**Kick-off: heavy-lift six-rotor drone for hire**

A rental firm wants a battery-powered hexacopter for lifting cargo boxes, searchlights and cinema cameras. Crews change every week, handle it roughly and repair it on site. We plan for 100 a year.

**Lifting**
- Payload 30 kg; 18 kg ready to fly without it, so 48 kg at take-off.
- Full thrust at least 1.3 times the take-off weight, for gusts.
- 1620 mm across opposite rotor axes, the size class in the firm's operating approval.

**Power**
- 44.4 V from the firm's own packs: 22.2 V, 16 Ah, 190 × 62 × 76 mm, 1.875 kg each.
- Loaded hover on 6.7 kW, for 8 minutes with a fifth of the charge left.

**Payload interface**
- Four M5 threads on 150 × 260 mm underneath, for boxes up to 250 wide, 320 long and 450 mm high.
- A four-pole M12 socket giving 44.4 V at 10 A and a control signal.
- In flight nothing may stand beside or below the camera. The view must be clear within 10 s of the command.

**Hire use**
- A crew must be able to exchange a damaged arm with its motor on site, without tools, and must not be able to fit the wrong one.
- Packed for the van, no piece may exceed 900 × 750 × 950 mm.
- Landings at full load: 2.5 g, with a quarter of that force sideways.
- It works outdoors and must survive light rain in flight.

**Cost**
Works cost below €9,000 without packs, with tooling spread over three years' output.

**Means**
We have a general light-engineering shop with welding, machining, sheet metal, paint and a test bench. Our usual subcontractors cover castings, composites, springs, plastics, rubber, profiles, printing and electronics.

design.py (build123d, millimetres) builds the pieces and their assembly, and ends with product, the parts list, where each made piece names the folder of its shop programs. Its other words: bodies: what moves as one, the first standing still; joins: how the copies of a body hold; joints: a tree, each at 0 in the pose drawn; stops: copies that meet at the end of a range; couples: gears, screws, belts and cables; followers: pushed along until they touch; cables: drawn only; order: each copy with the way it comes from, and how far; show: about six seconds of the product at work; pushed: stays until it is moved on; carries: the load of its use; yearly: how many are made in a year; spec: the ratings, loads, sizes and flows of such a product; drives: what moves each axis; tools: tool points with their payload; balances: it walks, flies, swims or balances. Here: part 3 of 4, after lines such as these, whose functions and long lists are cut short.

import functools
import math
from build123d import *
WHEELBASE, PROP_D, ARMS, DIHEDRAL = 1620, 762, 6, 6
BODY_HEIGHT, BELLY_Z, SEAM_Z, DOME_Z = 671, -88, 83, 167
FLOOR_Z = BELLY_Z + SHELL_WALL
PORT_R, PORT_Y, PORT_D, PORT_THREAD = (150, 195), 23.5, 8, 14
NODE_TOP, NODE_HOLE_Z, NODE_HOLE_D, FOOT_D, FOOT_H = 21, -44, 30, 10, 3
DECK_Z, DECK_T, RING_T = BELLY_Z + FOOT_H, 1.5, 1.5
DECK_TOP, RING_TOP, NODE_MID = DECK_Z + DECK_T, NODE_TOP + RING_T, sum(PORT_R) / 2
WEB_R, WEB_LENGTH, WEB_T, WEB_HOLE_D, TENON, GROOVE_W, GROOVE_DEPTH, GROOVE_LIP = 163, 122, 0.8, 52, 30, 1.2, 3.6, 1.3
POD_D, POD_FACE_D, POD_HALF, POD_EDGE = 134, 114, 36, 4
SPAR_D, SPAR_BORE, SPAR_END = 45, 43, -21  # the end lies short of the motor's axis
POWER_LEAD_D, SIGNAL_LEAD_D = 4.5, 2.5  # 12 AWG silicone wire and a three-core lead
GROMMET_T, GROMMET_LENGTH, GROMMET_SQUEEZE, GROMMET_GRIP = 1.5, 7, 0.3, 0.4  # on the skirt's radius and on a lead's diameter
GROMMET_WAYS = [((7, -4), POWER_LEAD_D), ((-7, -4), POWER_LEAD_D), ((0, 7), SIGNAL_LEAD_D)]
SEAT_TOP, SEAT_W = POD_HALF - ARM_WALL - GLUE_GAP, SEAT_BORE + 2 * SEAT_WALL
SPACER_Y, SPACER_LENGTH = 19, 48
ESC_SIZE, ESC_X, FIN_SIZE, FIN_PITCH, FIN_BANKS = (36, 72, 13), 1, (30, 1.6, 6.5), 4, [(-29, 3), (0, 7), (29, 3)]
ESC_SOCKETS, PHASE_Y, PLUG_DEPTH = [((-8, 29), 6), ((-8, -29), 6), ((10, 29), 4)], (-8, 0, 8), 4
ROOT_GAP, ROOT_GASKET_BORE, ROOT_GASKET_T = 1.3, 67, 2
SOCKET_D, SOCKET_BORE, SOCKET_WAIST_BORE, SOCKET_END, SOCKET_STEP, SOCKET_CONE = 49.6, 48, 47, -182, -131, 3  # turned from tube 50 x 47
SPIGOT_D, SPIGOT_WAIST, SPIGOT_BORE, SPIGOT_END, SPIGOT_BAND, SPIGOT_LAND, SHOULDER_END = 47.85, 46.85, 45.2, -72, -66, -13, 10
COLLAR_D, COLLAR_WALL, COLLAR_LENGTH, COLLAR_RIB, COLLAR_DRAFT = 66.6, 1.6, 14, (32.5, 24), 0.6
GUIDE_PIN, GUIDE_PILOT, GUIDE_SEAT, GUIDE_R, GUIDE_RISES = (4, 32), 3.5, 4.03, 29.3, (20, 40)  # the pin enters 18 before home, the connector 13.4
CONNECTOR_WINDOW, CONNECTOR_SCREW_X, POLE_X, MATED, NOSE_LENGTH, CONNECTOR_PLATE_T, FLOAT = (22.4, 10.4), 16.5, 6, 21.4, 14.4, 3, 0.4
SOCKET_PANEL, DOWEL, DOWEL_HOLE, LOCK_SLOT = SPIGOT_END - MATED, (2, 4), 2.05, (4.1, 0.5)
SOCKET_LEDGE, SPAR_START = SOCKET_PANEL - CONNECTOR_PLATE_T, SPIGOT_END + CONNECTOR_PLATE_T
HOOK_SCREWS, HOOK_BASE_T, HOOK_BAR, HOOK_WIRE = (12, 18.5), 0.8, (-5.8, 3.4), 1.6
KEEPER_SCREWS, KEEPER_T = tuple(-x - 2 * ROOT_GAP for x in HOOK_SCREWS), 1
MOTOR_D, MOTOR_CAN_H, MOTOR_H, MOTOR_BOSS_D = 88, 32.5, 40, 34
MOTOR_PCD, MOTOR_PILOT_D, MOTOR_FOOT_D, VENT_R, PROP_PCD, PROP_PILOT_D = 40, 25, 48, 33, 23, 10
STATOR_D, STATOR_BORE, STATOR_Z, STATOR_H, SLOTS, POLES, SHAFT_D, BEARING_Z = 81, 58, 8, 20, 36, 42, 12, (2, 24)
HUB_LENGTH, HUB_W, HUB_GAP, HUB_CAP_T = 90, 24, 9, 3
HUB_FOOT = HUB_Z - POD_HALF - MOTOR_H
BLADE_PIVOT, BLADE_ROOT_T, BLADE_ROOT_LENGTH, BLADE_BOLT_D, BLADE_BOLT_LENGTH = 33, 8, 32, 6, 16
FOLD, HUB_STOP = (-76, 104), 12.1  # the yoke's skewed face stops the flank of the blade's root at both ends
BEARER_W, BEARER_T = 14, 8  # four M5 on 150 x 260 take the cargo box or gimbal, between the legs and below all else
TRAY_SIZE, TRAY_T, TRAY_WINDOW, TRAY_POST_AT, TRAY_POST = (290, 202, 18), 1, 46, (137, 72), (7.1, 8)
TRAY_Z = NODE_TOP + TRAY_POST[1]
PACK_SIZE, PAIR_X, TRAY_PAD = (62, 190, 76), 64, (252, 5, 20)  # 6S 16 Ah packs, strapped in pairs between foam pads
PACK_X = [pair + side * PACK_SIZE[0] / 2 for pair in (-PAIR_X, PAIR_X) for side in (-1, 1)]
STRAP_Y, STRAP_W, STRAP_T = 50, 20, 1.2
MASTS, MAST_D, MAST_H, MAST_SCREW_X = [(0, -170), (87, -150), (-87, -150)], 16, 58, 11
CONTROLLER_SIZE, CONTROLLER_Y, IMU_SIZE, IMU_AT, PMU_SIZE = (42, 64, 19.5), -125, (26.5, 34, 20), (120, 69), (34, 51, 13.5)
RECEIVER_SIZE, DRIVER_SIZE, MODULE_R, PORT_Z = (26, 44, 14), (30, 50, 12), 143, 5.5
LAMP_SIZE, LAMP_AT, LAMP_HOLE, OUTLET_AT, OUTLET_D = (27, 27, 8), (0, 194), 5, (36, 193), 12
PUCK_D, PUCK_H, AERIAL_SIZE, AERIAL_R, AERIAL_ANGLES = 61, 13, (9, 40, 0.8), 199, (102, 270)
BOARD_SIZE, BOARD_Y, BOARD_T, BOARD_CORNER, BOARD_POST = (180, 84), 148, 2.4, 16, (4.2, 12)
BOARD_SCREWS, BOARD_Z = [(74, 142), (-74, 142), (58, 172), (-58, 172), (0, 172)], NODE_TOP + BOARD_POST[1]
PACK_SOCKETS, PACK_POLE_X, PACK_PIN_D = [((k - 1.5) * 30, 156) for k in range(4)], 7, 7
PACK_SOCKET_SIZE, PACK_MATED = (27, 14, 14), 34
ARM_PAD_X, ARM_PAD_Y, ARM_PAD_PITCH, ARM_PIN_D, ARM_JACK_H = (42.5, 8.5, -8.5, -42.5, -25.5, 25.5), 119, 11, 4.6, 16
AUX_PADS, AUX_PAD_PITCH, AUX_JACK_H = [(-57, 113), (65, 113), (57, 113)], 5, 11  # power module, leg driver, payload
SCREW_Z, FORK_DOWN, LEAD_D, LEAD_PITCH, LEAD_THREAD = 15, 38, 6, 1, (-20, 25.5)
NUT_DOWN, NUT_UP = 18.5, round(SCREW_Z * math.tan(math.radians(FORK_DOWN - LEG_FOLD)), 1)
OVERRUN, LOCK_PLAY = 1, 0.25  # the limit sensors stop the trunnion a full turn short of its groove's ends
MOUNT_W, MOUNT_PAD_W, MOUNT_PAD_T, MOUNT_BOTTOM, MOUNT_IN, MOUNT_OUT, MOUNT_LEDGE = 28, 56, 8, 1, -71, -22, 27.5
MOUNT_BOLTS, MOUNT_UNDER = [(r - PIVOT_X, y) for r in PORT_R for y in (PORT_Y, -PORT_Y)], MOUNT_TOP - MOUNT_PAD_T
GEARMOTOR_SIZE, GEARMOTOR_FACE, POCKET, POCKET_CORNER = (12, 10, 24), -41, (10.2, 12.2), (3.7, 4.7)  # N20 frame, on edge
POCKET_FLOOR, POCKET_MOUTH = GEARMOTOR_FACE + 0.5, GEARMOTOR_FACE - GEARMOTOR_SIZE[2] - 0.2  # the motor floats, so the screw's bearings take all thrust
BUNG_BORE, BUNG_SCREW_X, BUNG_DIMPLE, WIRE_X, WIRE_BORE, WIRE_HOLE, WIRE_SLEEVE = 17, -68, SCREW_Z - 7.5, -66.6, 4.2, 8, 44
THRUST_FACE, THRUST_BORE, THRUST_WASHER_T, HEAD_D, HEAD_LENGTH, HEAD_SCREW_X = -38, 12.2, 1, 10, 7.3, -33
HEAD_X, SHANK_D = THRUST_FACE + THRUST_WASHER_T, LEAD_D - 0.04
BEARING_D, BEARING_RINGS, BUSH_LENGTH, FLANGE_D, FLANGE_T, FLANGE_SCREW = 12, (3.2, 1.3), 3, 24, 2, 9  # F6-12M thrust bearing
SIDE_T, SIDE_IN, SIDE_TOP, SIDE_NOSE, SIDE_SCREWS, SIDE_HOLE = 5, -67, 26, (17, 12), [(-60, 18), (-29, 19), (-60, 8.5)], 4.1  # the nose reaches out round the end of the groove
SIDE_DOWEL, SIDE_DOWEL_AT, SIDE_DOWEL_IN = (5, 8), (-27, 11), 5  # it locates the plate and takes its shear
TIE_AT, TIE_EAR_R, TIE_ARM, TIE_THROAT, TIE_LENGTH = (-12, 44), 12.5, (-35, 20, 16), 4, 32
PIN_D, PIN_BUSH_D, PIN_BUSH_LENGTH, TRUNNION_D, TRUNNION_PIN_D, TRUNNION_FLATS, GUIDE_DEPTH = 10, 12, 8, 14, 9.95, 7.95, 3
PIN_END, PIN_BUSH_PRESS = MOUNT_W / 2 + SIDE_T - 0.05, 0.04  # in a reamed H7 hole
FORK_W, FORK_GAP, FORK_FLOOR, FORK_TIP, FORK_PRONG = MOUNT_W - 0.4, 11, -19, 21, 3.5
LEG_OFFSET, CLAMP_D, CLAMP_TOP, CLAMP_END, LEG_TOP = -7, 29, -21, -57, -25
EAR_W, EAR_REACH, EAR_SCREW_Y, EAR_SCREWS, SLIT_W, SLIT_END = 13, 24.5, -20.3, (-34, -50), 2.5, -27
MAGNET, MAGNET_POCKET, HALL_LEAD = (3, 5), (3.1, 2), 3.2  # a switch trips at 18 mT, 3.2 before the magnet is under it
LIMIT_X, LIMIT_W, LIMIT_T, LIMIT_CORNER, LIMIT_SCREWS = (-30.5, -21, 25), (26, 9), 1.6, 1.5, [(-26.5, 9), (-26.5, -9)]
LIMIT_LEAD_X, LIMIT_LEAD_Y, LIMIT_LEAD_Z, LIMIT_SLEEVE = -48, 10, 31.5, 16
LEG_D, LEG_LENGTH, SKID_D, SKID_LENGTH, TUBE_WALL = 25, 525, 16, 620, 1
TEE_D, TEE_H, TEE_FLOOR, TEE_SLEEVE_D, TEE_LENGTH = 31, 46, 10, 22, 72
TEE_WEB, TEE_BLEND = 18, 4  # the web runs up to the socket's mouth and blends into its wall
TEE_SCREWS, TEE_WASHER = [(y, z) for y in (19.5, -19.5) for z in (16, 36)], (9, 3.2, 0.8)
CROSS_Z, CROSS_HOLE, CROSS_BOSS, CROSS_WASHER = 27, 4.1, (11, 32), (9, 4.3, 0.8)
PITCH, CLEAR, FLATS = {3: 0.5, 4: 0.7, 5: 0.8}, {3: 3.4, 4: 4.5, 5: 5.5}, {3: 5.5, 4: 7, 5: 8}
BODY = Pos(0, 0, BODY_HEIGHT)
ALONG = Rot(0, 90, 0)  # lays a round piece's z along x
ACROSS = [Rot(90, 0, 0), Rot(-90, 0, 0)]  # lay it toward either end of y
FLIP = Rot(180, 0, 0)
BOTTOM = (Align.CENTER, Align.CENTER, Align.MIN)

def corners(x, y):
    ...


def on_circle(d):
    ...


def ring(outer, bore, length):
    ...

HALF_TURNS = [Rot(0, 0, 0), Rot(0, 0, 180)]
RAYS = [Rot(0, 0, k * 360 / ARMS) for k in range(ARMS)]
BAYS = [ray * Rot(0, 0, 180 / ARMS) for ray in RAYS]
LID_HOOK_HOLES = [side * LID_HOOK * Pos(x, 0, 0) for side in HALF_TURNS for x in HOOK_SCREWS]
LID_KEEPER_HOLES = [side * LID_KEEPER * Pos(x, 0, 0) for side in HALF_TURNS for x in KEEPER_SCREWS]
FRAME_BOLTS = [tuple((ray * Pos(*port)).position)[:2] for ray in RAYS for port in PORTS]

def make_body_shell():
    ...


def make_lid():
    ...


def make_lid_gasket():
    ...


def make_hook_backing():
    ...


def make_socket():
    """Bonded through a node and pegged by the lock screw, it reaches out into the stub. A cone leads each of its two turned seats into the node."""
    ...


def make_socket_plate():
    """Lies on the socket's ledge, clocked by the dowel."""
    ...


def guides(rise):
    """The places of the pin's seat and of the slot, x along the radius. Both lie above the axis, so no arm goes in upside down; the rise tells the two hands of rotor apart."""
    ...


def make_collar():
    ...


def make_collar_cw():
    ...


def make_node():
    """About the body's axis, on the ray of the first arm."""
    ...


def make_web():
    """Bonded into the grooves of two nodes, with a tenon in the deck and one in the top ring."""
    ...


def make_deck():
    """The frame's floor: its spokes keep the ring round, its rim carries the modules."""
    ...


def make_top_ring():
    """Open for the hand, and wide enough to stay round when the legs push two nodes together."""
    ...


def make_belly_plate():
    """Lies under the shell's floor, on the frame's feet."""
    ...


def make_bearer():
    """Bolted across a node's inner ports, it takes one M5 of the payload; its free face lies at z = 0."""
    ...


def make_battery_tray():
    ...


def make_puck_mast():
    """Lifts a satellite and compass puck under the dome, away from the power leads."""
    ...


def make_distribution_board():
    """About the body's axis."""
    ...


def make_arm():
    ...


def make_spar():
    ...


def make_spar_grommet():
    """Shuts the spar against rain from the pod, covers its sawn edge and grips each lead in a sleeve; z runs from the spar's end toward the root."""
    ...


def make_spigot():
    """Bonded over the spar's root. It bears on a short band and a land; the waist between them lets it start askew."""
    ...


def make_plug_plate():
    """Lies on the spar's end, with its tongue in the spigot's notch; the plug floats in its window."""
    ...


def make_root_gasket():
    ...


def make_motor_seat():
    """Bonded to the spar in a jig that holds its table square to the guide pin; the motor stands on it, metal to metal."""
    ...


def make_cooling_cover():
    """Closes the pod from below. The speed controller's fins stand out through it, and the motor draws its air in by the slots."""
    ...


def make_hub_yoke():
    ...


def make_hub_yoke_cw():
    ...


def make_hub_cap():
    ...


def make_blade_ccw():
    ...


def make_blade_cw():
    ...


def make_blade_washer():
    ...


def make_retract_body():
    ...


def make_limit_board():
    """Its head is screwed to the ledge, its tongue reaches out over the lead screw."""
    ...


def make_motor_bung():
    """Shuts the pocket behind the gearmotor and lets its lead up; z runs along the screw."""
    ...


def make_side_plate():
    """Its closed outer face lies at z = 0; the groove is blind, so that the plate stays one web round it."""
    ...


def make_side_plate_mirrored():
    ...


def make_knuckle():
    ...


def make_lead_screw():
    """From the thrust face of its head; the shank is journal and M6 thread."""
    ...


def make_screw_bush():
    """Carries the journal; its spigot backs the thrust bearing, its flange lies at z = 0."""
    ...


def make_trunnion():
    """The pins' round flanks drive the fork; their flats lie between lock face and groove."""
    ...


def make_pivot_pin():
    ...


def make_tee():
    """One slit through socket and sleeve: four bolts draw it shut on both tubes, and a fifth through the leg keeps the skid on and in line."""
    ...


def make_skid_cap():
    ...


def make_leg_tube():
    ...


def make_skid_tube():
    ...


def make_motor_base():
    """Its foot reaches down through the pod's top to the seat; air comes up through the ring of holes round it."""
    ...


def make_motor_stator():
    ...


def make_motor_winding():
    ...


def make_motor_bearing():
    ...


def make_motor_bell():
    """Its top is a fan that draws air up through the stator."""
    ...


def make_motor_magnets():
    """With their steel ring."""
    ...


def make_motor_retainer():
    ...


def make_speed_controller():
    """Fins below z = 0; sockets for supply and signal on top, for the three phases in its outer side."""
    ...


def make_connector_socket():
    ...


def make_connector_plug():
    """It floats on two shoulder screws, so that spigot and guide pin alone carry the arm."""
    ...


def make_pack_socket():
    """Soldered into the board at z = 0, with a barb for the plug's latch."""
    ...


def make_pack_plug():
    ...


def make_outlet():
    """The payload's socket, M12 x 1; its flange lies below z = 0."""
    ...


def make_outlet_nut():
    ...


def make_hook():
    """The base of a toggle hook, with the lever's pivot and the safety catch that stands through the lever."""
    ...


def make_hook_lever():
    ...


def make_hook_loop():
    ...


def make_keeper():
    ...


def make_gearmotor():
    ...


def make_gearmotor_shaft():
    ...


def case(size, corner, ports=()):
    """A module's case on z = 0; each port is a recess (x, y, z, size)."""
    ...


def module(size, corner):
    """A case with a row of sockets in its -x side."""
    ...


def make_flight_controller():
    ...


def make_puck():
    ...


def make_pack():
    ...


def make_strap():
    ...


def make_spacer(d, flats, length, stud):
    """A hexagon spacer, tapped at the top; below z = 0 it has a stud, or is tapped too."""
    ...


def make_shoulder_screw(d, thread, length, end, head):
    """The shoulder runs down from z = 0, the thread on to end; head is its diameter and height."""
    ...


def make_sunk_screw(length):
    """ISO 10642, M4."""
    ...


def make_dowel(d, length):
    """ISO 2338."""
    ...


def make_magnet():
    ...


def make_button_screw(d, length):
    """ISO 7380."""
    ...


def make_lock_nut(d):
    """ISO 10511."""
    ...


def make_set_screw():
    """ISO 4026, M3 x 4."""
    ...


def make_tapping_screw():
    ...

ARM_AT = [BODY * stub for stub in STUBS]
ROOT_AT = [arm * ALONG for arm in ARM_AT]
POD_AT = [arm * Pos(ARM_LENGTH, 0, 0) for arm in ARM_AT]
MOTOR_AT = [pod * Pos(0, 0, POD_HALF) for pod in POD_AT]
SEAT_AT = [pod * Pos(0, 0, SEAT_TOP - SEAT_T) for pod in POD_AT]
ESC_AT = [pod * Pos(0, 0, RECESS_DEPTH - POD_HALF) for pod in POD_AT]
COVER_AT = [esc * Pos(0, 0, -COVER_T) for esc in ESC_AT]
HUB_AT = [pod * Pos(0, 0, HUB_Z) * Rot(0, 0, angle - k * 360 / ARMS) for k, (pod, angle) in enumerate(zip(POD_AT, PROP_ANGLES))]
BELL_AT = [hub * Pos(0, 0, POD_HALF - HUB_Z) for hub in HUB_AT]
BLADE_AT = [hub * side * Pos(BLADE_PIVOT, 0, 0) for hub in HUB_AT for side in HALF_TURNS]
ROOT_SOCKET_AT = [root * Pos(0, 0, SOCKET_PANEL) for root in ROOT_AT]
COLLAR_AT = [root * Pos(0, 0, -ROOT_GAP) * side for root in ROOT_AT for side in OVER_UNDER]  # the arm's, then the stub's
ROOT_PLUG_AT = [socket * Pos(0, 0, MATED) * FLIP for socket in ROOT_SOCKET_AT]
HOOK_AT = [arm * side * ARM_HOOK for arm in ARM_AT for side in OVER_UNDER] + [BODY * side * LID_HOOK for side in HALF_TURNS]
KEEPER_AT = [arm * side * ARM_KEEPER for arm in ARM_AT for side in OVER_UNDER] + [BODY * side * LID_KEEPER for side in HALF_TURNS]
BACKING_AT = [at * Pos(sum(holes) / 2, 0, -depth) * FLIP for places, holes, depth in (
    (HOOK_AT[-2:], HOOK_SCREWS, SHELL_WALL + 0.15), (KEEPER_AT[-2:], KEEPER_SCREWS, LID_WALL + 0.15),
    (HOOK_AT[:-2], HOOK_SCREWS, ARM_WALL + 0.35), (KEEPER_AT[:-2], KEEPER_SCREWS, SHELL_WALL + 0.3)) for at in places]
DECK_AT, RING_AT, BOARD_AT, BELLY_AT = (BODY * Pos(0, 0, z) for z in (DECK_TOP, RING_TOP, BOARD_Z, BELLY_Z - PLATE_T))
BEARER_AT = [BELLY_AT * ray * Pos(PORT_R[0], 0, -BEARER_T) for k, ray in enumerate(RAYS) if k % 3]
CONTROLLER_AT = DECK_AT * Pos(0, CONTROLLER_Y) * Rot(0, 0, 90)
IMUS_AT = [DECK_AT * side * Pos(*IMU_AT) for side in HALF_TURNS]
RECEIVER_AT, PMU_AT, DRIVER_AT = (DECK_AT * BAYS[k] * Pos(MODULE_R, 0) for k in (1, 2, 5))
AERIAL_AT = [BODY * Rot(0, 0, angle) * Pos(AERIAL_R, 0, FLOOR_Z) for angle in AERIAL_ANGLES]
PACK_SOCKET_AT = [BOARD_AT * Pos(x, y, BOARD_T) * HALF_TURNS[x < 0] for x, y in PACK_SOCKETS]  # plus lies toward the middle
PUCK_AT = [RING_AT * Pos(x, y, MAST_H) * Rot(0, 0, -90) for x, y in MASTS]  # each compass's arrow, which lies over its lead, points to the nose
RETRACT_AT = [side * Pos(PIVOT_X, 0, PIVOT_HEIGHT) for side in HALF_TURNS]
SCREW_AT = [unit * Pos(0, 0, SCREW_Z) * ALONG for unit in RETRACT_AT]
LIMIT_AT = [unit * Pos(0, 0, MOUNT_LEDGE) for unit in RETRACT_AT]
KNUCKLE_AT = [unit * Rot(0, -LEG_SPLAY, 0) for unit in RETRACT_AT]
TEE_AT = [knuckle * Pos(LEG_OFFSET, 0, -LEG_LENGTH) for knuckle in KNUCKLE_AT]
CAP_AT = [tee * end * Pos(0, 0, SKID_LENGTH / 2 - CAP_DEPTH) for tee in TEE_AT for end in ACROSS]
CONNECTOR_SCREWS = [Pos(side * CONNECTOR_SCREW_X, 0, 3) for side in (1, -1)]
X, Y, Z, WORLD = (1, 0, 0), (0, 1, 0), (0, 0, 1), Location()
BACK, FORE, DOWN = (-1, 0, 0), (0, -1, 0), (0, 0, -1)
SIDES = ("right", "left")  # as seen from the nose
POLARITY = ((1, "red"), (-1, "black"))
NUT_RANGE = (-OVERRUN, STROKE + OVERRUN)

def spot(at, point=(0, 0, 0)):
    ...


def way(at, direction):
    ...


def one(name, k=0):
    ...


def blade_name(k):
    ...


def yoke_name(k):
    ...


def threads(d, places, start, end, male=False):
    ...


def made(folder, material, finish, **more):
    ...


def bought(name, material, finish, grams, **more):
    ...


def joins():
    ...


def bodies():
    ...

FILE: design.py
def joints():
    def joint(name, kind, on, at, axis, **more):
        return {"name": name, "type": kind, "on": on, "moves": name, "at": spot(at), "axis": way(at, axis), **more}

    tree = [joint(f"rotor {k + 1}", "hinge", "frame", at * Pos(0, 0, STATOR_Z + STATOR_H / 2), DOWN if k % 2 else Z) for k, at in enumerate(MOTOR_AT)]
    tree += [joint(f"blade {k + 1}", "hinge", f"rotor {k // 2 + 1}", at, DOWN if k // 2 % 2 else Z, range=list(FOLD), holds_by=[one("Blade washer", 2 * k + 1), blade_name(k)])
             for k, at in enumerate(BLADE_AT)]
    for side, at in zip(SIDES, RETRACT_AT):
        tree += [joint(f"{side} leg", "hinge", "frame", at, FORE, range=[0, round(FORK_DOWN - math.degrees(math.atan((NUT_UP - OVERRUN) / SCREW_Z)), 1)]),
                 joint(f"{side} nut", "slide", "frame", at * Pos(NUT_DOWN, 0, SCREW_Z), BACK, range=list(NUT_RANGE)),
                 joint(f"{side} screw", "hinge", "frame", at * Pos(MOUNT_OUT, 0, SCREW_Z), X)]
    return tree


def cable(d, colour, *stops):
    """Each stop: a place, a point in it and the cable's direction there."""
    return {"d": d, "finish": f"{colour} rubber", "through": [["frame", spot(at, point), way(at, Vector(*heading).normalized())] for at, point, heading in stops]}


def lead_into(at, size, y):
    """The last two stops of a lead that is plugged into a module."""
    return [(at, (-size[0] / 2 - 8, y, PORT_Z), X), (at, (PLUG_DEPTH - size[0] / 2, y, PORT_Z), X)]


def lead_from(at, size, y):
    return [(place, point, BACK) for place, point, _ in reversed(lead_into(at, size, y))]


def controller_lead(x):
    """The first stops of a lead from the flight controller's inner side."""
    y = CONTROLLER_Y + CONTROLLER_SIZE[0] / 2
    return [(DECK_AT, (x, y - PLUG_DEPTH, PORT_Z), Y), (DECK_AT, (x, y + 8, PORT_Z), Y)]


def puck_lead(k, side):
    """The first stops of a puck's lead: it leaves toward the nose, and turns back under the puck on one side of the mast."""
    gland, bend = PUCK_D / 2 + 4, 9.5
    return [(PUCK_AT[k], (gland, 0, 5.5), X), (PUCK_AT[k], (gland + bend, 0, 5.5 - bend), DOWN), (PUCK_AT[k], (gland - bend, side * bend, -20), (-1, side * 0.5, 0))]


def arm_cables(k):
    arm, pod, esc, ray, x = ARM_AT[k], POD_AT[k], ESC_AT[k], BODY * RAYS[k], ARM_PAD_X[k]
    s, row, plugged, leads = math.copysign(1, x), (1, 0, 0, 1, 2, 2)[k], ESC_SIZE[2] - PLUG_DEPTH, []
    *power, signal = [[(pod, (SPAR_END + along, *at), X) for along in (-GROMMET_LENGTH - 30, -GROMMET_LENGTH, GROMMET_T + 2)] for at, _ in GROMMET_WAYS]
    for (pole, colour), (socket, _), grommet in zip(POLARITY, ESC_SOCKETS, power):
        y, z = ARM_PAD_Y + pole * ARM_PAD_PITCH / 2, -22 - pole * POLE_X
        run = ([(BODY, (x + 2 * s, 84, z), FORE), (BODY, (s * 34, 60, z), (s, 0, 0))], [(BODY, (x, 78, z), FORE)], [(BODY, (x, 78, z), FORE), (BODY, (x + 4 * s, -30, z), (0.15 * s, -1, 0))])[row]
        leads.append(cable(POWER_LEAD_D, colour, (BODY, (x, y, BOARD_Z - ARM_JACK_H), DOWN), *run, *[(arm, (along, 0, -pole * POLE_X), X) for along in (SOCKET_END - 8, SOCKET_PANEL - 12)]))
        # A loop in the pod lets the speed controller come out with its plugs in
        leads.append(cable(POWER_LEAD_D, colour, (arm, (SPIGOT_END + 12, 0, -pole * POLE_X), X), (arm, (200, 7 * pole, -4), X), *grommet, (pod, (19, 7 * pole, -4), X), (pod, (42, 28 * pole, 4), (0, pole, 0.5)),
                           (pod, (17, 48 * pole, 15), (-1, -0.1 * pole, 0)), (esc, (*socket, ESC_SIZE[2] + 2), DOWN), (esc, (*socket, plugged), DOWN)))
    turn = [(ray, (70, -s * 14, -52), (0.3, s, 0.6))] if row == 2 else [(ray, (90, 0, -40), (1, 0, 0.5))]
    leads.append(cable(SIGNAL_LEAD_D, "white", *controller_lead(s * (6 + 4 * row)), *turn, *[(arm, (along, 0, 0), X) for along in (SOCKET_END - 8, SOCKET_PANEL - 9)]))
    leads.append(cable(SIGNAL_LEAD_D, "white", (arm, (SPIGOT_END + 9, 0, 0), X), *signal, (pod, (6, 0, 8), X), (pod, (24, 16, 14), Y), (esc, (*ESC_SOCKETS[2][0], 28), DOWN), (esc, (*ESC_SOCKETS[2][0], plugged), DOWN)))
    for y, (dx, dy), colour in zip(PHASE_Y, ((-1.6, -2.7), (3.1, 0), (-1.6, 2.7)), ("yellow", "blue", "black")):
        leads.append(cable(POWER_LEAD_D, colour, (esc, (ESC_X + ESC_SIZE[0] / 2 - PLUG_DEPTH, y, ESC_SIZE[2] / 2), X), (esc, (21, y, ESC_SIZE[2] / 2), X), (pod, (43 + dx, y, 1), Z),
                           (pod, (VENT_R + dx, dy, 33), Z), (MOTOR_AT[k], (VENT_R + dx, dy, STATOR_Z - 1.5), Z)))
    return leads


def cables():
    leads = [lead for k in range(ARMS) for lead in arm_cables(k)]
    rear, front, middle = BODY * BAYS[1], BODY * BAYS[4], (DECK_TOP + NODE_TOP) / 2
    outlet, jack = BELLY_Z + 12, BOARD_Z - AUX_JACK_H
    for pole, colour in POLARITY:
        for x, socket in zip(PACK_X, PACK_SOCKET_AT):
            leads.append(cable(6.5, colour, (BODY, (x - pole * math.copysign(PACK_POLE_X, x), PACK_SIZE[1] / 2, TRAY_Z + PACK_SIZE[2] - 6), Y), (socket, (-pole * PACK_POLE_X, 0, PACK_MATED), DOWN)))
        starts = [(BODY, (x, y + pole * AUX_PAD_PITCH / 2, jack), DOWN) for x, y in AUX_PADS]
        leads.append(cable(2, colour, starts[0], (BODY, (-72, 74 + 2 * pole, -45), DOWN), *lead_into(PMU_AT, PMU_SIZE, 2 * pole - 12)))
        leads.append(cable(2, colour, starts[1], (BODY, (66 + 2 * pole, 60, -55), FORE), *lead_into(DRIVER_AT, DRIVER_SIZE, 2 * pole + 14)))
        leads.append(cable(2, colour, starts[2], (BODY, (30, 125, middle + 4 + 2 * pole), BACK), (rear, (WEB_R, -14, middle + 2 * pole), X), (BODY, (OUTLET_AT[0] + 2 * pole, OUTLET_AT[1], outlet), DOWN)))
    over = [(DECK_AT, (0, 60, 30), (0, 1, 0.3))]
    leads.append(cable(2.5, "white", *controller_lead(2), *over, (rear, (WEB_R, -8, middle - 8), X), (BODY, (OUTLET_AT[0], OUTLET_AT[1] - 3, outlet), DOWN)))
    leads.append(cable(2.5, "black", *controller_lead(-2), *over, (rear, (WEB_R, 0, middle - 12), X), (BODY, (*LAMP_AT, FLOOR_Z + 10), DOWN), (BODY, (*LAMP_AT, BELLY_Z), DOWN)))
    leads.append(cable(3, "black", *controller_lead(-18), *lead_into(PMU_AT, PMU_SIZE, 10)))
    for pole, colour in POLARITY:
        leads.append(cable(1.5, colour, *controller_lead(17.5 + 0.8 * pole), (DECK_AT, (10 + pole, 60, PORT_Z), Y), *lead_into(RECEIVER_AT, RECEIVER_SIZE, -10 - pole)))
    leads.append(cable(1.5, "white", *controller_lead(19.9), (DECK_AT, (13, 60, PORT_Z), Y), *lead_into(RECEIVER_AT, RECEIVER_SIZE, -13)))
    leads.append(cable(2, "white", *controller_lead(21.7), (DECK_AT, (60, -50, PORT_Z), X), *lead_into(DRIVER_AT, DRIVER_SIZE, -14)))
    for k, s in enumerate((1, -1)):
        end = s * (CONTROLLER_SIZE[1] / 2 - PLUG_DEPTH)
        leads.append(cable(3, "black", (DECK_AT, (end, CONTROLLER_Y + 10, PORT_Z), (s, 0, 0)), (DECK_AT, (s * 46, -98, PORT_Z + 4), Y), *lead_into(IMUS_AT[k], IMU_SIZE, -6 * s)))
        leads.append(cable(3, "black", *puck_lead(k + 1, -s), (BODY, (s * 42, -120, 28), DOWN), (BODY, (s * 44, -96, -40), (0.1 * s, 1, -0.7)), *lead_into(IMUS_AT[k], IMU_SIZE, 6 * s)))
        plug = SCREW_Z + BUNG_BORE / 2 + WIRE_SLEEVE
        for pole, colour in POLARITY:
            y = 0.6 * pole
            leads.append(cable(1.2, colour, *lead_from(DRIVER_AT, DRIVER_SIZE, 3 * s + y), *([(BODY, (84 + y, -18, -68), (0.4, 1, 0.2))] if s > 0 else []), (BODY, (s * 140, s * y, -60), (s, 0, 0)),
                               (BODY, (s * 162, s * y, -58), (s, 0, 0)), (RETRACT_AT[k], (WIRE_X, y, plug + 10), DOWN)))
            leads.append(cable(1.2, colour, (RETRACT_AT[k], (WIRE_X, y, plug), DOWN), (RETRACT_AT[k], (WIRE_X, y, SCREW_Z + 6), DOWN), (RETRACT_AT[k], (POCKET_MOUTH, 3 * pole, SCREW_Z), (0.4, 0, -1))))
        unit, plug, y = RETRACT_AT[k], MOUNT_UNDER + LIMIT_SLEEVE, LIMIT_LEAD_Y
        leads.append(cable(SIGNAL_LEAD_D, "grey", *lead_from(DRIVER_AT, DRIVER_SIZE, 8 * s), *([(BODY, (80, -10, -64), (0.4, 1, 0.2))] if s > 0 else []), (BODY, (s * 140, s * 5, -60), (s, 0, 0)),
                           (BODY, (s * 162, s * 7, -58), (s, 0, 0)), (unit, (WIRE_X, y, plug + 10), DOWN)))
        leads.append(cable(SIGNAL_LEAD_D, "grey", (unit, (WIRE_X, y, plug), DOWN), (unit, (WIRE_X, y, MOUNT_UNDER - 2), DOWN), (unit, (LIMIT_LEAD_X, 0, LIMIT_LEAD_Z), X), (unit, (LIMIT_X[0], 0, LIMIT_LEAD_Z), X)))
        bay, y = (rear, front)[k], 14 - 6 * k
        rise = [(RECEIVER_AT, (-34, y, 20), Z)] if k == 0 else [(BODY, (-12, -90, middle - 10), FORE)]
        leads.append(cable(1.4, "grey", *lead_from(RECEIVER_AT, RECEIVER_SIZE, y), *rise, (bay, (WEB_R, 10, middle - 12), X), (AERIAL_AT[k], (0, 0, AERIAL_SIZE[2]), DOWN)))
    leads.append(cable(3, "black", *puck_lead(0, -1), (BODY, (-21.5, -120, 28), DOWN), (BODY, (-21.5, -82, -60), DOWN), *[(at, point, FORE) for at, point, _ in reversed(controller_lead(-21.5))]))
    return leads


if __name__ == "__main__":
    node, web, foot, bearer = make_node(), make_web(), ring(FOOT_D, 4.3, FOOT_H), make_bearer()
    arm, spar, socket, spigot, root_gasket = make_arm(), make_spar(), make_socket(), make_spigot(), make_root_gasket()
    collar, collar_cw, grommet = make_collar(), make_collar_cw(), make_spar_grommet()
    socket_plate, plug_plate, dowel, guide_pin = make_socket_plate(), make_plug_plate(), make_dowel(*DOWEL), make_dowel(*GUIDE_PIN)

    motor_seat, cover, controller, pod_spacer = make_motor_seat(), make_cooling_cover(), make_speed_controller(), make_spacer(3, 5, SPACER_LENGTH, 6)
    base, stator, winding, bearing = make_motor_base(), make_motor_stator(), make_motor_winding(), make_motor_bearing()
    bell, magnets, retainer = make_motor_bell(), make_motor_magnets(), make_motor_retainer()
    yoke, yoke_cw, hub_cap, blade_ccw, blade_cw, washer = make_hub_yoke(), make_hub_yoke_cw(), make_hub_cap(), make_blade_ccw(), make_blade_cw(), make_blade_washer()
    blade_bolt, float_screw = make_shoulder_screw(BLADE_BOLT_D, 5, BLADE_BOLT_LENGTH, BLADE_BOLT_LENGTH + 9.5, (10, 4.5)), make_shoulder_screw(4, 3, 3, 7, (7, 3))
    hook, hook_lever, hook_loop, keeper, backing = make_hook(), make_hook_lever(), make_hook_loop(), make_keeper(), make_hook_backing()
    jack, plug, pack_socket, pack_plug = make_connector_socket(), make_connector_plug(), make_pack_socket(), make_pack_plug()
    tray_post, board_post, tray_pad = ring(TRAY_POST[0], 4, TRAY_POST[1]), ring(BOARD_POST[0], 3, BOARD_POST[1]), Box(*TRAY_PAD, align=BOTTOM)
    mast, puck, pack, strap, imu, aerial = make_puck_mast(), make_puck(), make_pack(), make_strap(), module(IMU_SIZE, 3), Box(*AERIAL_SIZE, align=BOTTOM)
    mount, side_plate, knuckle, lead_screw, bush, trunnion = make_retract_body(), make_side_plate(), make_knuckle(), make_lead_screw(), make_screw_bush(), make_trunnion()
    gearmotor, gear_shaft, thrust_washer, set_screw = make_gearmotor(), make_gearmotor_shaft(), ring(HEAD_D, 4.2, THRUST_WASHER_T), make_set_screw()
    thrust_balls, thrust_race = ring(BEARING_D - 0.2, LEAD_D, BEARING_RINGS[0]), ring(BEARING_D, LEAD_D + 0.2, BEARING_RINGS[1])
    bung, wire_sleeve, leg_plug, tie = make_motor_bung(), ring(WIRE_BORE - 0.2, 2.6, WIRE_SLEEVE), case((5.5, 4.5, 10), 1), make_spacer(4, FLATS[4], TIE_LENGTH, 0)
    mirrored_plate, side_dowel, limit_board, limit_sleeve, magnet = make_side_plate_mirrored(), make_dowel(*SIDE_DOWEL), make_limit_board(), ring(WIRE_BORE - 0.2, 2.6, LIMIT_SLEEVE), make_magnet()
    pin, pin_bush, pin_washer = make_pivot_pin(), ring(PIN_BUSH_D + PIN_BUSH_PRESS, PIN_D, PIN_BUSH_LENGTH), ring(12, 4.3, 1)
    leg_tube, skid_tube, tee, cap = make_leg_tube(), make_skid_tube(), make_tee(), make_skid_cap()
    tee_washer, cross_washer = ring(*TEE_WASHER), ring(*CROSS_WASHER)
    m3 = {length: make_button_screw(3, length) for length in (6, 8, 20, 25)}
    m4 = {length: make_button_screw(4, length) for length in (6, 8, 10, 12, 16, 25, 40)}
    sunk_screw, tapping_screw, nut3, nut4, nut5 = make_sunk_screw(25), make_tapping_screw(), make_lock_nut(3), make_lock_nut(4), make_lock_nut(5)
    hub_top, cheek = HUB_GAP / 2 + HUB_CAP_T, MOUNT_W / 2 + SIDE_T
    assembly = Compound(children=[
        BODY * make_body_shell(),  # Body shell
        BODY * make_lid(),  # Lid
        BODY * Pos(0, 0, SEAM_Z) * make_lid_gasket(),  # Lid gasket
        BODY * Pos(0, 0, DECK_Z) * make_deck(),  # Deck
        *[BODY * ray * node for ray in RAYS],  # Node
        *[BODY * bay * Pos(WEB_R - WEB_T / 2, 0, (DECK_TOP + NODE_TOP) / 2) * Location(Plane.YZ) * web for bay in BAYS],  # Web
        BODY * Pos(0, 0, NODE_TOP) * make_top_ring(),  # Top ring
        *[RING_AT * Pos(x, y) * m4[12] for x, y in FRAME_BOLTS],  # Ring screw
        *[RING_AT * ray * Pos(PORT_R[0], 0) * m4[16] for ray in RAYS],  # Lock screw
        *[BODY * Pos(x, y, BELLY_Z) * foot for x, y in FRAME_BOLTS],  # Foot
        BELLY_AT * make_belly_plate(),  # Belly plate
        *[at * Pos(PORT_R[1] - PORT_R[0], y, BEARER_T) * FLIP * m4[16] for at in BEARER_AT for y in (PORT_Y, -PORT_Y)],  # Belly screw
        *[at * bearer for at in BEARER_AT],  # Bearer
        *[at * Pos(0, y) * FLIP * sunk_screw for at in BEARER_AT for y in (PORT_Y, -PORT_Y)],  # Bearer screw
        *[at * Pos(x, y, MOUNT_UNDER) * FLIP * m4[25] for at in RETRACT_AT for x, y in MOUNT_BOLTS],  # Retract screw
        BODY * Pos(*OUTLET_AT, BELLY_Z) * make_outlet(),  # Payload socket
        BODY * Pos(*OUTLET_AT, FLOOR_Z) * make_outlet_nut(),  # Payload socket nut
        *[at * socket for at in ROOT_AT],  # Socket
        *[at * Pos(-SOCKET_D / 2, 0, SOCKET_LEDGE + CONNECTOR_PLATE_T / 2) * ALONG * dowel for at in ROOT_AT],  # Socket dowel
        *[at * Pos(0, 0, SOCKET_LEDGE) * socket_plate for at in ROOT_AT],  # Socket plate
        *[at * jack for at in ROOT_SOCKET_AT],  # Root socket
        *[at * screw * m3[6] for at in ROOT_SOCKET_AT for screw in CONNECTOR_SCREWS],  # Root socket screw
        *[at * collar for k, at in enumerate(COLLAR_AT) if k // 2 % 2 == 0],  # Collar
        *[at * collar_cw for k, at in enumerate(COLLAR_AT) if k // 2 % 2 == 1],  # CW collar
        *[at * guides(GUIDE_RISES[k % 2])[0] * Pos(0, 0, COLLAR_LENGTH - GUIDE_PIN[1]) * guide_pin for k, at in enumerate(COLLAR_AT[::2])],  # Guide pin
        *[at * keeper for at in KEEPER_AT],  # Keeper
        *[at * hook for at in HOOK_AT],  # Hook
        *[at * hook_lever for at in HOOK_AT],  # Hook lever
        *[at * hook_loop for at in HOOK_AT],  # Hook loop
        *[at * Pos(x, 0, KEEPER_T) * m3[6] for at in KEEPER_AT[:-2] for x in KEEPER_SCREWS],  # Keeper screw
        *[at * Pos(x, 0, HOOK_BASE_T) * m3[6] for at in HOOK_AT[:-2] for x in HOOK_SCREWS],  # Hook screw
        *[BODY * at * Pos(0, 0, t) * m3[6] for holes, t in ((LID_HOOK_HOLES, HOOK_BASE_T), (LID_KEEPER_HOLES, KEEPER_T)) for at in holes],  # Lid hook screw
        *[at * backing for at in BACKING_AT],  # Hook backing
        *[BODY * Pos(x, y, NODE_TOP) * board_post for x, y in BOARD_SCREWS],  # Board spacer
        BOARD_AT * make_distribution_board(),  # Distribution board
        *[BOARD_AT * Pos(x, y, BOARD_T) * m3[8] for x, y in BOARD_SCREWS],  # Board screw
        *[at * pack_socket for at in PACK_SOCKET_AT],  # Pack socket
        *[at * pack_plug for at in PACK_SOCKET_AT],  # Pack plug
        CONTROLLER_AT * make_flight_controller(),  # Flight controller
        *[at * imu for at in IMUS_AT],  # Inertial unit
        PMU_AT * module(PMU_SIZE, 4),  # Power module
        RECEIVER_AT * module(RECEIVER_SIZE, 2),  # Receiver
        *[at * aerial for at in AERIAL_AT],  # Aerial
        DRIVER_AT * module(DRIVER_SIZE, 2),  # Leg driver
        BODY * Pos(*LAMP_AT, BELLY_Z) * FLIP * case(LAMP_SIZE, 4, [(0, 0, LAMP_SIZE[2], (15, 15, 0.6)), (0, -LAMP_SIZE[1] / 2, 4, (8, 8, 3))]),  # Status lamp
        *[RING_AT * Pos(x, y) * mast for x, y in MASTS],  # Puck mast
        *[RING_AT * Pos(x + side * MAST_SCREW_X, y, -RING_T) * FLIP * tapping_screw for x, y in MASTS for side in (1, -1)],  # Mast screw
        *[at * puck for at in PUCK_AT],  # Satellite puck
        *[BODY * Pos(x, y, NODE_TOP) * tray_post for x, y in corners(*TRAY_POST_AT)],  # Tray spacer
        BODY * Pos(0, 0, TRAY_Z) * make_battery_tray(),  # Battery tray
        *[BODY * side * Pos(0, (TRAY_SIZE[1] - TRAY_PAD[1]) / 2 - TRAY_T, TRAY_Z + 2 * TRAY_T) * tray_pad for side in HALF_TURNS],  # Tray pad
        *[BODY * Pos(x, y, TRAY_Z + TRAY_T) * m4[8] for x, y in corners(*TRAY_POST_AT)],  # Tray screw
        *[BODY * Pos(x, 0, TRAY_Z + TRAY_T) * pack for x in PACK_X],  # Battery
        *[BODY * Pos(x, y, TRAY_Z) * strap for x in (-PAIR_X, PAIR_X) for y in (-STRAP_Y, STRAP_Y)],  # Battery strap
        *[at * arm for at in ARM_AT],  # Arm
        *[at * Pos(0, 0, SPAR_START) * spar for at in ROOT_AT],  # Spar
        *[at * Pos(SPAR_END, 0, 0) * Rot(0, -90, 0) * grommet for at in POD_AT],  # Spar grommet
        *[at * spigot for at in ROOT_AT],  # Spigot
        *[at * Pos(0, 0, -ROOT_GASKET_T) * root_gasket for at in ROOT_AT],  # Root gasket
        *[at * Pos(0, 0, SPIGOT_END) * plug_plate for at in ROOT_AT],  # Plug plate
        *[at * plug for at in ROOT_PLUG_AT],  # Root plug
        *[at * screw * float_screw for at in ROOT_PLUG_AT for screw in CONNECTOR_SCREWS],  # Root plug screw
        *[at * motor_seat for at in POD_AT],  # Motor seat
        *[at * Pos(x, y) * FLIP * m4[10] for at in SEAT_AT for x, y in on_circle(MOTOR_PCD)],  # Motor screw
        *[at * Pos(0, side * SPACER_Y) * FLIP * pod_spacer for at in SEAT_AT for side in (1, -1)],  # Pod spacer
        *[at * cover for at in COVER_AT],  # Cooling cover
        *[at * Pos(0, side * SPACER_Y) * FLIP * m3[20] for at in COVER_AT for side in (1, -1)],  # Cover screw
        *[at * controller for at in ESC_AT],  # Speed controller
        *[at * base for at in MOTOR_AT],  # Motor base
        *[at * stator for at in MOTOR_AT],  # Motor stator
        *[at * winding for at in MOTOR_AT],  # Motor winding
        *[at * Pos(0, 0, z) * bearing for at in MOTOR_AT for z in BEARING_Z],  # Motor bearing
        *[at * bell for at in BELL_AT],  # Motor bell
        *[at * magnets for at in BELL_AT],  # Motor magnets
        *[at * Pos(0, 0, BEARING_Z[0] - 3) * retainer for at in BELL_AT],  # Motor retainer
        *[at * yoke for at in HUB_AT[::2]],  # Hub yoke
        *[at * yoke_cw for at in HUB_AT[1::2]],  # CW hub yoke
        *[at * Pos(0, 0, HUB_GAP / 2) * hub_cap for at in HUB_AT],  # Hub cap
        *[at * Pos(x, y, hub_top) * m3[25] for at in HUB_AT for x, y in on_circle(PROP_PCD)],  # Hub screw
        *[at * blade_ccw for k, at in enumerate(BLADE_AT) if k // 2 % 2 == 0],  # CCW blade
        *[at * blade_cw for k, at in enumerate(BLADE_AT) if k // 2 % 2 == 1],  # CW blade
        *[at * Pos(0, 0, z) * washer for at in BLADE_AT for z in (-HUB_GAP / 2, BLADE_ROOT_T / 2)],  # Blade washer
        *[at * Pos(0, 0, hub_top) * blade_bolt for at in BLADE_AT],  # Blade bolt
        *[at * Pos(0, 0, -HUB_FOOT) * FLIP * nut5 for at in BLADE_AT],  # Blade nut
        *[at * mount for at in RETRACT_AT],  # Retract body
        *[at * Pos(0, 0, GEARMOTOR_FACE) * Rot(0, 0, 90) * gearmotor for at in SCREW_AT],  # Gearmotor
        *[at * Pos(0, 0, GEARMOTOR_FACE) * gear_shaft for at in SCREW_AT],  # Gearmotor shaft
        *[at * Pos(0, 0, MOUNT_IN) * bung for at in SCREW_AT],  # Motor bung
        *[at * Pos(BUNG_SCREW_X, 0, BUNG_DIMPLE - 4) * FLIP * set_screw for at in RETRACT_AT],  # Bung screw
        *[at * Pos(WIRE_X, 0, SCREW_Z + BUNG_BORE / 2) * wire_sleeve for at in RETRACT_AT],  # Wire sleeve
        *[at * Pos(WIRE_X, 0, SCREW_Z + BUNG_BORE / 2 + WIRE_SLEEVE) * leg_plug for at in RETRACT_AT],  # Leg plug
        *[at * hole * limit_sleeve for hole in (Pos(WIRE_X, LIMIT_LEAD_Y, MOUNT_UNDER), Pos(LIMIT_LEAD_X, 0, LIMIT_LEAD_Z) * ALONG) for at in RETRACT_AT],  # Limit sleeve
        *[at * Pos(WIRE_X, LIMIT_LEAD_Y, MOUNT_UNDER + LIMIT_SLEEVE) * leg_plug for at in RETRACT_AT],  # Limit plug
        *[at * limit_board for at in LIMIT_AT],  # Limit board
        *[at * Pos(x, y, LIMIT_T) * m3[6] for at in LIMIT_AT for x, y in LIMIT_SCREWS],  # Limit screw
        *[at * Pos(0, 0, THRUST_FACE) * thrust_washer for at in SCREW_AT],  # Thrust washer
        *[at * Pos(0, 0, HEAD_X) * lead_screw for at in SCREW_AT],  # Lead screw
        *[at * Pos(HEAD_SCREW_X, 0, SCREW_Z - HEAD_D / 2) * FLIP * set_screw for at in RETRACT_AT],  # Shaft screw
        *[at * Pos(0, 0, HEAD_X + HEAD_LENGTH) * thrust_balls for at in SCREW_AT],  # Thrust bearing
        *[at * Pos(0, 0, HEAD_X + HEAD_LENGTH + BEARING_RINGS[0]) * thrust_race for at in SCREW_AT],  # Thrust race
        *[at * Pos(0, 0, MOUNT_OUT) * bush for at in SCREW_AT],  # Screw bush
        *[at * Pos(side * FLANGE_SCREW, 0, MOUNT_OUT + FLANGE_T) * m3[6] for at in SCREW_AT for side in (1, -1)],  # Bush screw
        *[at * Pos(NUT_DOWN, 0, SCREW_Z) * ACROSS[0] * trunnion for at in RETRACT_AT],  # Trunnion
        *[at * Pos(NUT_DOWN, 0, SCREW_Z + TRUNNION_D / 2 - MAGNET_POCKET[1]) * magnet for at in RETRACT_AT],  # Limit magnet
        *[at * ACROSS[0] * Pos(0, 0, -cheek) * side_plate for at in RETRACT_AT],  # Side plate
        *[at * ACROSS[1] * Pos(0, 0, -cheek) * mirrored_plate for at in RETRACT_AT],  # Mirrored side plate
        *[at * Pos(SIDE_DOWEL_AT[0], 0, SIDE_DOWEL_AT[1]) * end * Pos(0, 0, MOUNT_W / 2 - SIDE_DOWEL_IN) * side_dowel for at in RETRACT_AT for end in ACROSS],  # Side dowel
        *[at * Pos(x, 0, z) * end * Pos(0, 0, cheek) * m4[10] for at in RETRACT_AT for end in ACROSS for x, z in SIDE_SCREWS],  # Side screw
        *[at * ACROSS[0] * Pos(*TIE_AT, -TIE_LENGTH / 2) * tie for at in RETRACT_AT],  # Tie spacer
        *[at * Pos(TIE_AT[0], 0, TIE_AT[1]) * end * Pos(0, 0, cheek) * m4[10] for at in RETRACT_AT for end in ACROSS],  # Tie screw
        *[at * ACROSS[0] * pin for at in RETRACT_AT],  # Pivot pin
        *[at * end * Pos(0, 0, cheek) * pin_washer for at in RETRACT_AT for end in ACROSS],  # Pivot washer
        *[at * end * Pos(0, 0, cheek + 1) * m4[6] for at in RETRACT_AT for end in ACROSS],  # Pivot screw
        *[at * knuckle for at in KNUCKLE_AT],  # Knuckle
        *[at * end * Pos(0, 0, FORK_W / 2 - PIN_BUSH_LENGTH) * pin_bush for at in KNUCKLE_AT for end in ACROSS],  # Pivot bush
        *[at * Pos(LEG_OFFSET + EAR_W / 2, EAR_SCREW_Y, z) * ALONG * m4[12] for at in KNUCKLE_AT for z in EAR_SCREWS],  # Clamp screw
        *[at * Pos(0, 0, TEE_FLOOR) * leg_tube for at in TEE_AT],  # Leg tube
        *[at * tee for at in TEE_AT],  # Tee
        *[at * side * Pos(TEE_WEB / 2, y, z) * ALONG * tee_washer for at in TEE_AT for side in HALF_TURNS for y, z in TEE_SCREWS],  # Tee washer
        *[at * Pos(TEE_WEB / 2 + TEE_WASHER[2], y, z) * ALONG * m3[25] for at in TEE_AT for y, z in TEE_SCREWS],  # Tee screw
        *[at * Pos(-TEE_WEB / 2 - TEE_WASHER[2], y, z) * ALONG * FLIP * nut3 for at in TEE_AT for y, z in TEE_SCREWS],  # Tee nut
        *[at * side * Pos(CROSS_BOSS[1] / 2, 0, CROSS_Z) * ALONG * cross_washer for at in TEE_AT for side in HALF_TURNS],  # Cross washer
        *[at * Pos(CROSS_BOSS[1] / 2 + CROSS_WASHER[2], 0, CROSS_Z) * ALONG * m4[40] for at in TEE_AT],  # Cross bolt
        *[at * Pos(-CROSS_BOSS[1] / 2 - CROSS_WASHER[2], 0, CROSS_Z) * ALONG * FLIP * nut4 for at in TEE_AT],  # Cross nut
        *[at * ACROSS[0] * Pos(0, 0, -SKID_LENGTH / 2) * skid_tube for at in TEE_AT],  # Skid tube
        *[at * cap for at in CAP_AT if at.position.Y < 0],  # Red cap
        *[at * cap for at in CAP_AT if at.position.Y > 0],  # Black cap
    ])

ALLOY, STRONG, EXTRUDED = "aluminium 6061-T6", "aluminium 7075-T6", "aluminium 6063-T6"
BLACK, BRIGHT, STAINLESS = "black anodised", "aluminium", "stainless steel"
MOTOR = "brushless outrunner motor 8120, 120 rpm/V, 44.4 V 2800 W, water resistant"
GEARMOTOR, THRUST = "gear motor N20 150:1, 12 V 1 W, 220 rpm, stall 0.18 N m", "thrust ball bearing F6-12M, 6 x 12 x 4.5"
CONNECTOR, PACK_CONNECTOR = "2 poles 75 A (150 A for a minute), 3 signal pins, plug-in leads", "anti-spark, 2 poles of 8 mm, 180 A (300 A for a minute)"
BLADES = "carbon fibre folding propeller blade 30 x 10 in, {}, bushed for a 6 mm bolt, 5000 rpm, sold as a balanced pair"
HOOK, OUTLET = "toggle latch clip 33 mm with sprung wire loop and safety catch", "panel socket M12, 4 poles 12 A 63 V, with nut"
# Every machine screw that has no lock nut is bought with a nylon locking patch; liquid locker would craze the polycarbonate.
SCREWS = {"M3x6": ("Root socket screw", "Keeper screw", "Hook screw", "Lid hook screw", "Bush screw", "Limit screw"), "M3x8": ("Board screw",),
          "M3x20": ("Cover screw",), "M3x25": ("Hub screw",), "M4x8": ("Tray screw",), "M4x10": ("Motor screw",), "M4x12": ("Ring screw",), "M4x16": ("Lock screw", "Belly screw")}

product = {
    "name": "Heavy-lift hexacopter, 1620 mm",
    "yearly": 100,
    "pieces": {
        "Body shell": made("body_shell", "PA6", "white paint"),  # its front is masked off and painted red
        "Lid": made("lid", "PC", "white paint"),
        "Lid gasket": made("lid_gasket", "foam", "white foam"),
        "Hook backing": made("hook_backing", ALLOY, BRIGHT),
        "Deck": made("deck", ALLOY, BLACK),
        "Node": made("node", EXTRUDED, BRIGHT),
        "Web": made("web", ALLOY, BRIGHT),
        "Top ring": made("top_ring", ALLOY, BLACK),
        "Socket": made("socket", ALLOY, BLACK),
        "Socket plate": made("socket_plate", ALLOY, BRIGHT),
        "Collar": made("collar", "PBT-GF30", "black plastic"),
        "CW collar": made("collar_cw", "PBT-GF30", "black plastic"),
        "Belly plate": made("belly_plate", ALLOY, "black paint"),
        "Bearer": made("bearer", ALLOY, BLACK),
        "Battery tray": made("battery_tray", "aluminium 5052-H32", BLACK),
        "Puck mast": made("puck_mast", "PA12", "black plastic"),
        "Distribution board": made("distribution_board", "FR4", "green"),
        "Arm": made("arm", "PC", "white paint"),
        "Spigot": made("spigot", ALLOY, BRIGHT),
        "Spar grommet": made("spar_grommet", "rubber EPDM", "black rubber"),
        "Root gasket": made("root_gasket", "foam", "white foam"),
        "Plug plate": made("plug_plate", ALLOY, BRIGHT),
        "Motor seat": made("motor_seat", EXTRUDED, BRIGHT),
        "Cooling cover": made("cooling_cover", ALLOY, BLACK),
        "Hub yoke": made("hub_yoke", ALLOY, BRIGHT),
        "CW hub yoke": made("hub_yoke_cw", ALLOY, BRIGHT),
        "Hub cap": made("hub_cap", ALLOY, BRIGHT),
        "Retract body": made("retract_body", ALLOY, BLACK),
        "Motor bung": made("motor_bung", "PA12", "black plastic"),
        "Side plate": made("side_plate", STRONG, BLACK),
        "Mirrored side plate": made("side_plate_mirrored", STRONG, BLACK),
        "Limit board": made("limit_board", "FR4", "black"),
        "Knuckle": made("knuckle", STRONG, BLACK),
        "Lead screw": made("lead_screw", "stainless steel 303", STAINLESS, threads=[{"male": True, "d": LEAD_D, "pitch": LEAD_PITCH, "from": [0, 0, LEAD_THREAD[0] - HEAD_X], "to": [0, 0, LEAD_THREAD[1] - HEAD_X]}]),
        "Screw bush": made("screw_bush", "phosphor bronze", "bronze"),
        "Trunnion": made("trunnion", "phosphor bronze", "bronze", threads=[{"male": False, "d": LEAD_D, "pitch": LEAD_PITCH, "from": [-TRUNNION_D / 2, 0, 0], "to": [TRUNNION_D / 2, 0, 0]}]),
        "Pivot pin": made("pivot_pin", "stainless steel 420", STAINLESS),
        "Tee": made("tee", ALLOY, BLACK),
        "Red cap": made("skid_cap", "rubber EPDM", "#e0352b rubber"),
        "Black cap": made("skid_cap", "rubber EPDM", "black rubber"),
        "CCW blade": bought(BLADES.format("anticlockwise"), "carbon fibre", "black plastic", 50),
        "CW blade": bought(BLADES.format("clockwise"), "carbon fibre", "black plastic", 50),
        "Spar": bought("carbon fibre tube 45 x 43, stock length cut to 548", "carbon fibre", "black plastic", 118),
        "Leg tube": bought("carbon fibre tube 25 x 23, stock length cut to 490 and drilled 4.1 across", "carbon fibre", "black plastic", 57),
        "Skid tube": bought("carbon fibre tube 16 x 14, stock length cut to 620", "carbon fibre", "black plastic", 45),
        "Motor base": bought(MOTOR, "aluminium", BLACK, 54, threads=threads(4, on_circle(MOTOR_PCD), SEAT_TOP - POD_HALF, 6.5)),
        "Motor stator": bought(MOTOR, "steel", "dark grey paint", 186),
        "Motor winding": bought(MOTOR, "copper", "copper", 111),
        "Motor bearing": bought(MOTOR, "steel", "steel", 6),
        "Motor bell": bought(MOTOR, "aluminium", BLACK, 60, threads=threads(3, on_circle(PROP_PCD), MOTOR_H, MOTOR_H - 9.5)),
        "Motor magnets": bought(MOTOR, "steel", "nickel", 100),
        "Motor retainer": bought(MOTOR, "steel", "steel", 2),
        "Speed controller": bought("brushless speed controller, potted, finned, 12S 80 A", "aluminium", BLACK, 85),
        "Gearmotor": bought(GEARMOTOR, "steel", "steel", 9),
        "Gearmotor shaft": bought(GEARMOTOR, "steel", "steel", 1),
        "Battery": bought("lithium polymer pack 6S 22.2 V 16 Ah 15C, with protection and thermistor", "PVC", "#2b4a86 plastic", 1875),
        "Battery strap": bought("hook-and-loop strap 20 x 500", "fabric", "black fabric", 8, flexible=True),
        "Root socket": bought(f"keyed panel connector, socket, {CONNECTOR}", "PA6", "yellow plastic", 11),
        "Root plug": bought(f"keyed floating panel connector, plug, {CONNECTOR}", "PA6", "yellow plastic", 11),
        "Pack socket": bought(f"keyed board connector, socket, {PACK_CONNECTOR}", "PA6", "yellow plastic", 16),
        "Pack plug": bought(f"keyed cable connector, latching plug, {PACK_CONNECTOR}", "PA6", "yellow plastic", 20),
        "Payload socket": bought(OUTLET, "brass", "nickel", 9, threads=[{"male": True, "d": OUTLET_D, "pitch": 1, "from": [0, 0, 0], "to": [0, 0, 12]}]),
        "Payload socket nut": bought(OUTLET, "brass", "nickel", 2, threads=[{"male": False, "d": OUTLET_D, "pitch": 1, "from": [0, 0, 0], "to": [0, 0, 3]}]),
        "Leg plug": bought("keyed in-line connector, 2 poles 3 A", "PA6", "red plastic", 0.4),
        "Limit plug": bought("keyed in-line connector, 4 poles 1 A", "PA6", "white plastic", 0.4),
        "Flight controller": bought("flight controller module with damped inertial sensors and barometer, 9 V 5 W, 5 V out", "aluminium", "dark grey paint", 66),
        "Inertial unit": bought("damped inertial sensor module, CAN, 9 V 1 W", "aluminium", "dark grey paint", 40),
        "Satellite puck": bought("GNSS and compass module, CAN, 9 V 1 W", "ABS", "dark grey plastic", 60),
        "Power module": bought("power module, 10.5 to 52 V in, 9 V 3 A out", "aluminium", "dark grey paint", 45),
        "Status lamp": bought("status LED module with USB port, 9 V 0.5 W", "PC", "dark grey plastic", 15),
        "Receiver": bought("diversity radio receiver module 2.4 GHz, S-Bus, 5 V 0.5 W", "ABS", "black plastic", 15),
        "Aerial": bought("self-adhesive film antenna 2.4 GHz with coaxial lead", "PET", "black plastic", 1),
        "Leg driver": bought("two-channel retract driver module with limit inputs, braking and current cut-out, 52 V in, 12 V 2 A and 5 V out", "ABS", "black plastic", 22),
        "Hook": bought(HOOK, "stainless steel 304", STAINLESS, 3),
        "Hook lever": bought(HOOK, "stainless steel 304", STAINLESS, 5),
        "Hook loop": bought(HOOK, "stainless steel 304", STAINLESS, 1),
        "Keeper": bought("keeper for toggle latch", "stainless steel 304", STAINLESS, 1.5),
        "Foot": bought("aluminium spacer 10 x 4.3 x 3", "aluminium", BRIGHT, 0.5),
        "Tray pad": bought("self-adhesive foam strip 20 x 5, cut to 252", "foam", "black foam", 2.5),
        "Pod spacer": bought("hexagon spacer M3 x 48, male-female", "aluminium", BRIGHT, 2.7, threads=threads(3, [(0, 0)], 0, -6, male=True) + threads(3, [(0, 0)], SPACER_LENGTH, SPACER_LENGTH - 10)),
        "Tie spacer": bought("hexagon spacer M4 x 32, female-female", "aluminium", BLACK, 3, threads=threads(4, [(0, 0)], 0, 10) + threads(4, [(0, 0)], TIE_LENGTH, TIE_LENGTH - 10)),
        "Blade bolt": bought("shoulder screw ISO 7379, 6 x 16, M5, class 12.9", "steel", "blackened steel", 7.5, threads=threads(5, [(0, 0)], -BLADE_BOLT_LENGTH, -BLADE_BOLT_LENGTH - 9.5, male=True)),
        "Root plug screw": bought("shoulder screw 4 x 3, M3", "stainless steel 304", STAINLESS, 1.3, threads=threads(3, [(0, 0)], -3, -7, male=True)),
        "Blade washer": bought("PTFE friction washer 22 x 6.2 x 0.5", "PTFE", "white plastic", 0.4),
        "Thrust washer": bought("bronze thrust washer 10 x 4.2 x 1", "phosphor bronze", "bronze", 0.6),
        "Pivot bush": bought("wrapped bronze bush ISO 3547, 10 x 12 x 8", "phosphor bronze", "bronze", 2.4),
        "Thrust bearing": bought(THRUST, "steel", "steel", 1.4),
        "Thrust race": bought(THRUST, "steel", "steel", 0.8),
        "Wire sleeve": bought("silicone sleeve 2.6 x 4, cut to 44", "rubber", "black rubber", 0.5),
        "Limit sleeve": bought("silicone sleeve 2.6 x 4, cut to 16", "rubber", "black rubber", 0.2),
        "Tee washer": bought("wide washer ISO 7093, 9 x 3.2 x 0.8", "stainless steel 304", "blackened steel", 0.35),
        "Pivot washer": bought("wide brass washer ISO 7093, 12 x 4.3 x 1", "brass", "brass", 0.8),
        "Tray spacer": {"bought": "STANDOFF M4x8", "finish": STAINLESS},
        "Board spacer": {"bought": "STANDOFF M3x12", "finish": STAINLESS},
        "Guide pin": {"bought": "ISO2338 4x32", "finish": STAINLESS},
        "Side dowel": {"bought": "ISO2338 5x8", "finish": STAINLESS},
        "Limit magnet": {"bought": "MAGNET 3x5", "finish": "nickel"},  # south pole up
        "Cross washer": {"bought": "ISO7089 M4", "finish": "blackened steel"},

        "Cross bolt": {"bought": "ISO7380 M4x40", "finish": "blackened steel"},
        "Cross nut": {"bought": "ISO10511 M4", "finish": "blackened steel"},
        "Tee screw": {"bought": "ISO7380 M3x25", "finish": "blackened steel"},
        "Pivot screw": {"bought": "ISO7380 M4x6", "finish": "blackened steel"},
        "Clamp screw": {"bought": "ISO7380 M4x12", "finish": "blackened steel"},  # class 10.9
        "Socket dowel": {"bought": "ISO2338 2x4", "finish": STAINLESS},
        "Bearer screw": {"bought": "ISO10642 M4x25", "finish": STAINLESS},
        "Retract screw": {"bought": "ISO7380 M4x25", "finish": "zinc steel"},  # class 10.9
        "Tie screw": {"bought": "ISO7380 M4x10", "finish": "brass"},
        "Blade nut": {"bought": "ISO7040 M5", "finish": STAINLESS},
        "Tee nut": {"bought": "ISO10511 M3", "finish": "blackened steel"},
        "Side screw": {"bought": "ISO7380 M4x10", "finish": "zinc steel"},  # class 10.9: with the dowel they carry the leg's moment in shear
        "Bung screw": {"bought": "ISO4026 M3x4", "finish": STAINLESS},
        "Shaft screw": {"bought": "ISO4026 M3x4", "finish": STAINLESS},
        "Mast screw": {"bought": "TAPPING 2.9x9.5", "finish": STAINLESS},
        **{name: {"bought": f"ISO7380 {size}", "finish": STAINLESS} for size, names in SCREWS.items() for name in names},
    },
    "bodies": bodies(),
    "joins": joins(),
    "joints": joints(),
    "stops": [{"joint": f"blade {k + 1}", "at": end, "between": [blade_name(k), yoke_name(k // 2)]} for k in range(2 * ARMS) for end in FOLD]
    + [{"joint": f"{side} nut", "at": end, "between": [one("Trunnion", k), one("Side plate", k)]} for k, side in enumerate(SIDES) for end in NUT_RANGE]
    + [{"joint": f"{side} leg", "at": 0, "between": [one("Knuckle", k), one("Retract body", k)]} for k, side in enumerate(SIDES)],
    "followers": [{"joint": f"{side} leg", "between": [one("Knuckle", k), one("Trunnion", k)], "pushed": True} for k, side in enumerate(SIDES)],
    "couples": [{"follows": f"{side} screw", "drive": f"{side} nut", "ratio": 360 / LEAD_PITCH, "between": [one("Lead screw", k), one("Trunnion", k)]} for k, side in enumerate(SIDES)],
    # Rotors: 0.08 N m an ampere; 128 N of thrust takes 4.4 N m at 4200 rpm, which is 55 A and 42 V with the drop in winding, leads and packs; 44.4 V gives 4400 rpm and 139 N.
    # With 0.7 kg of leads and the full payload it takes off at 50.9 kg, and hovers on 83 N and 2.87 N m a rotor.
    # Legs: 0.08 N m at the M6 screw pulls 120 N through the ball bearing, on a fork of 15 mm or more: 1.8 N m at the leg, which asks at most 1.2; 30 turns make a stroke.
    "drives": [{"joint": f"rotor {k + 1}", "by": [one("Motor stator", k), one("Motor magnets", k)], "rated": 3, "peak": 5, "speed": 4400 * 6} for k in range(ARMS)]
    + [{"joint": f"{side} nut", "by": [one("Gearmotor", k), one("Gearmotor shaft", k)], "rated": 120, "peak": 270, "speed": 3.6} for k, side in enumerate(SIDES)],
    "tools": [{"on": "Bearer-1", "at": spot(BELLY_AT, (0, 0, -BEARER_T)), "payload_kg": 30}],
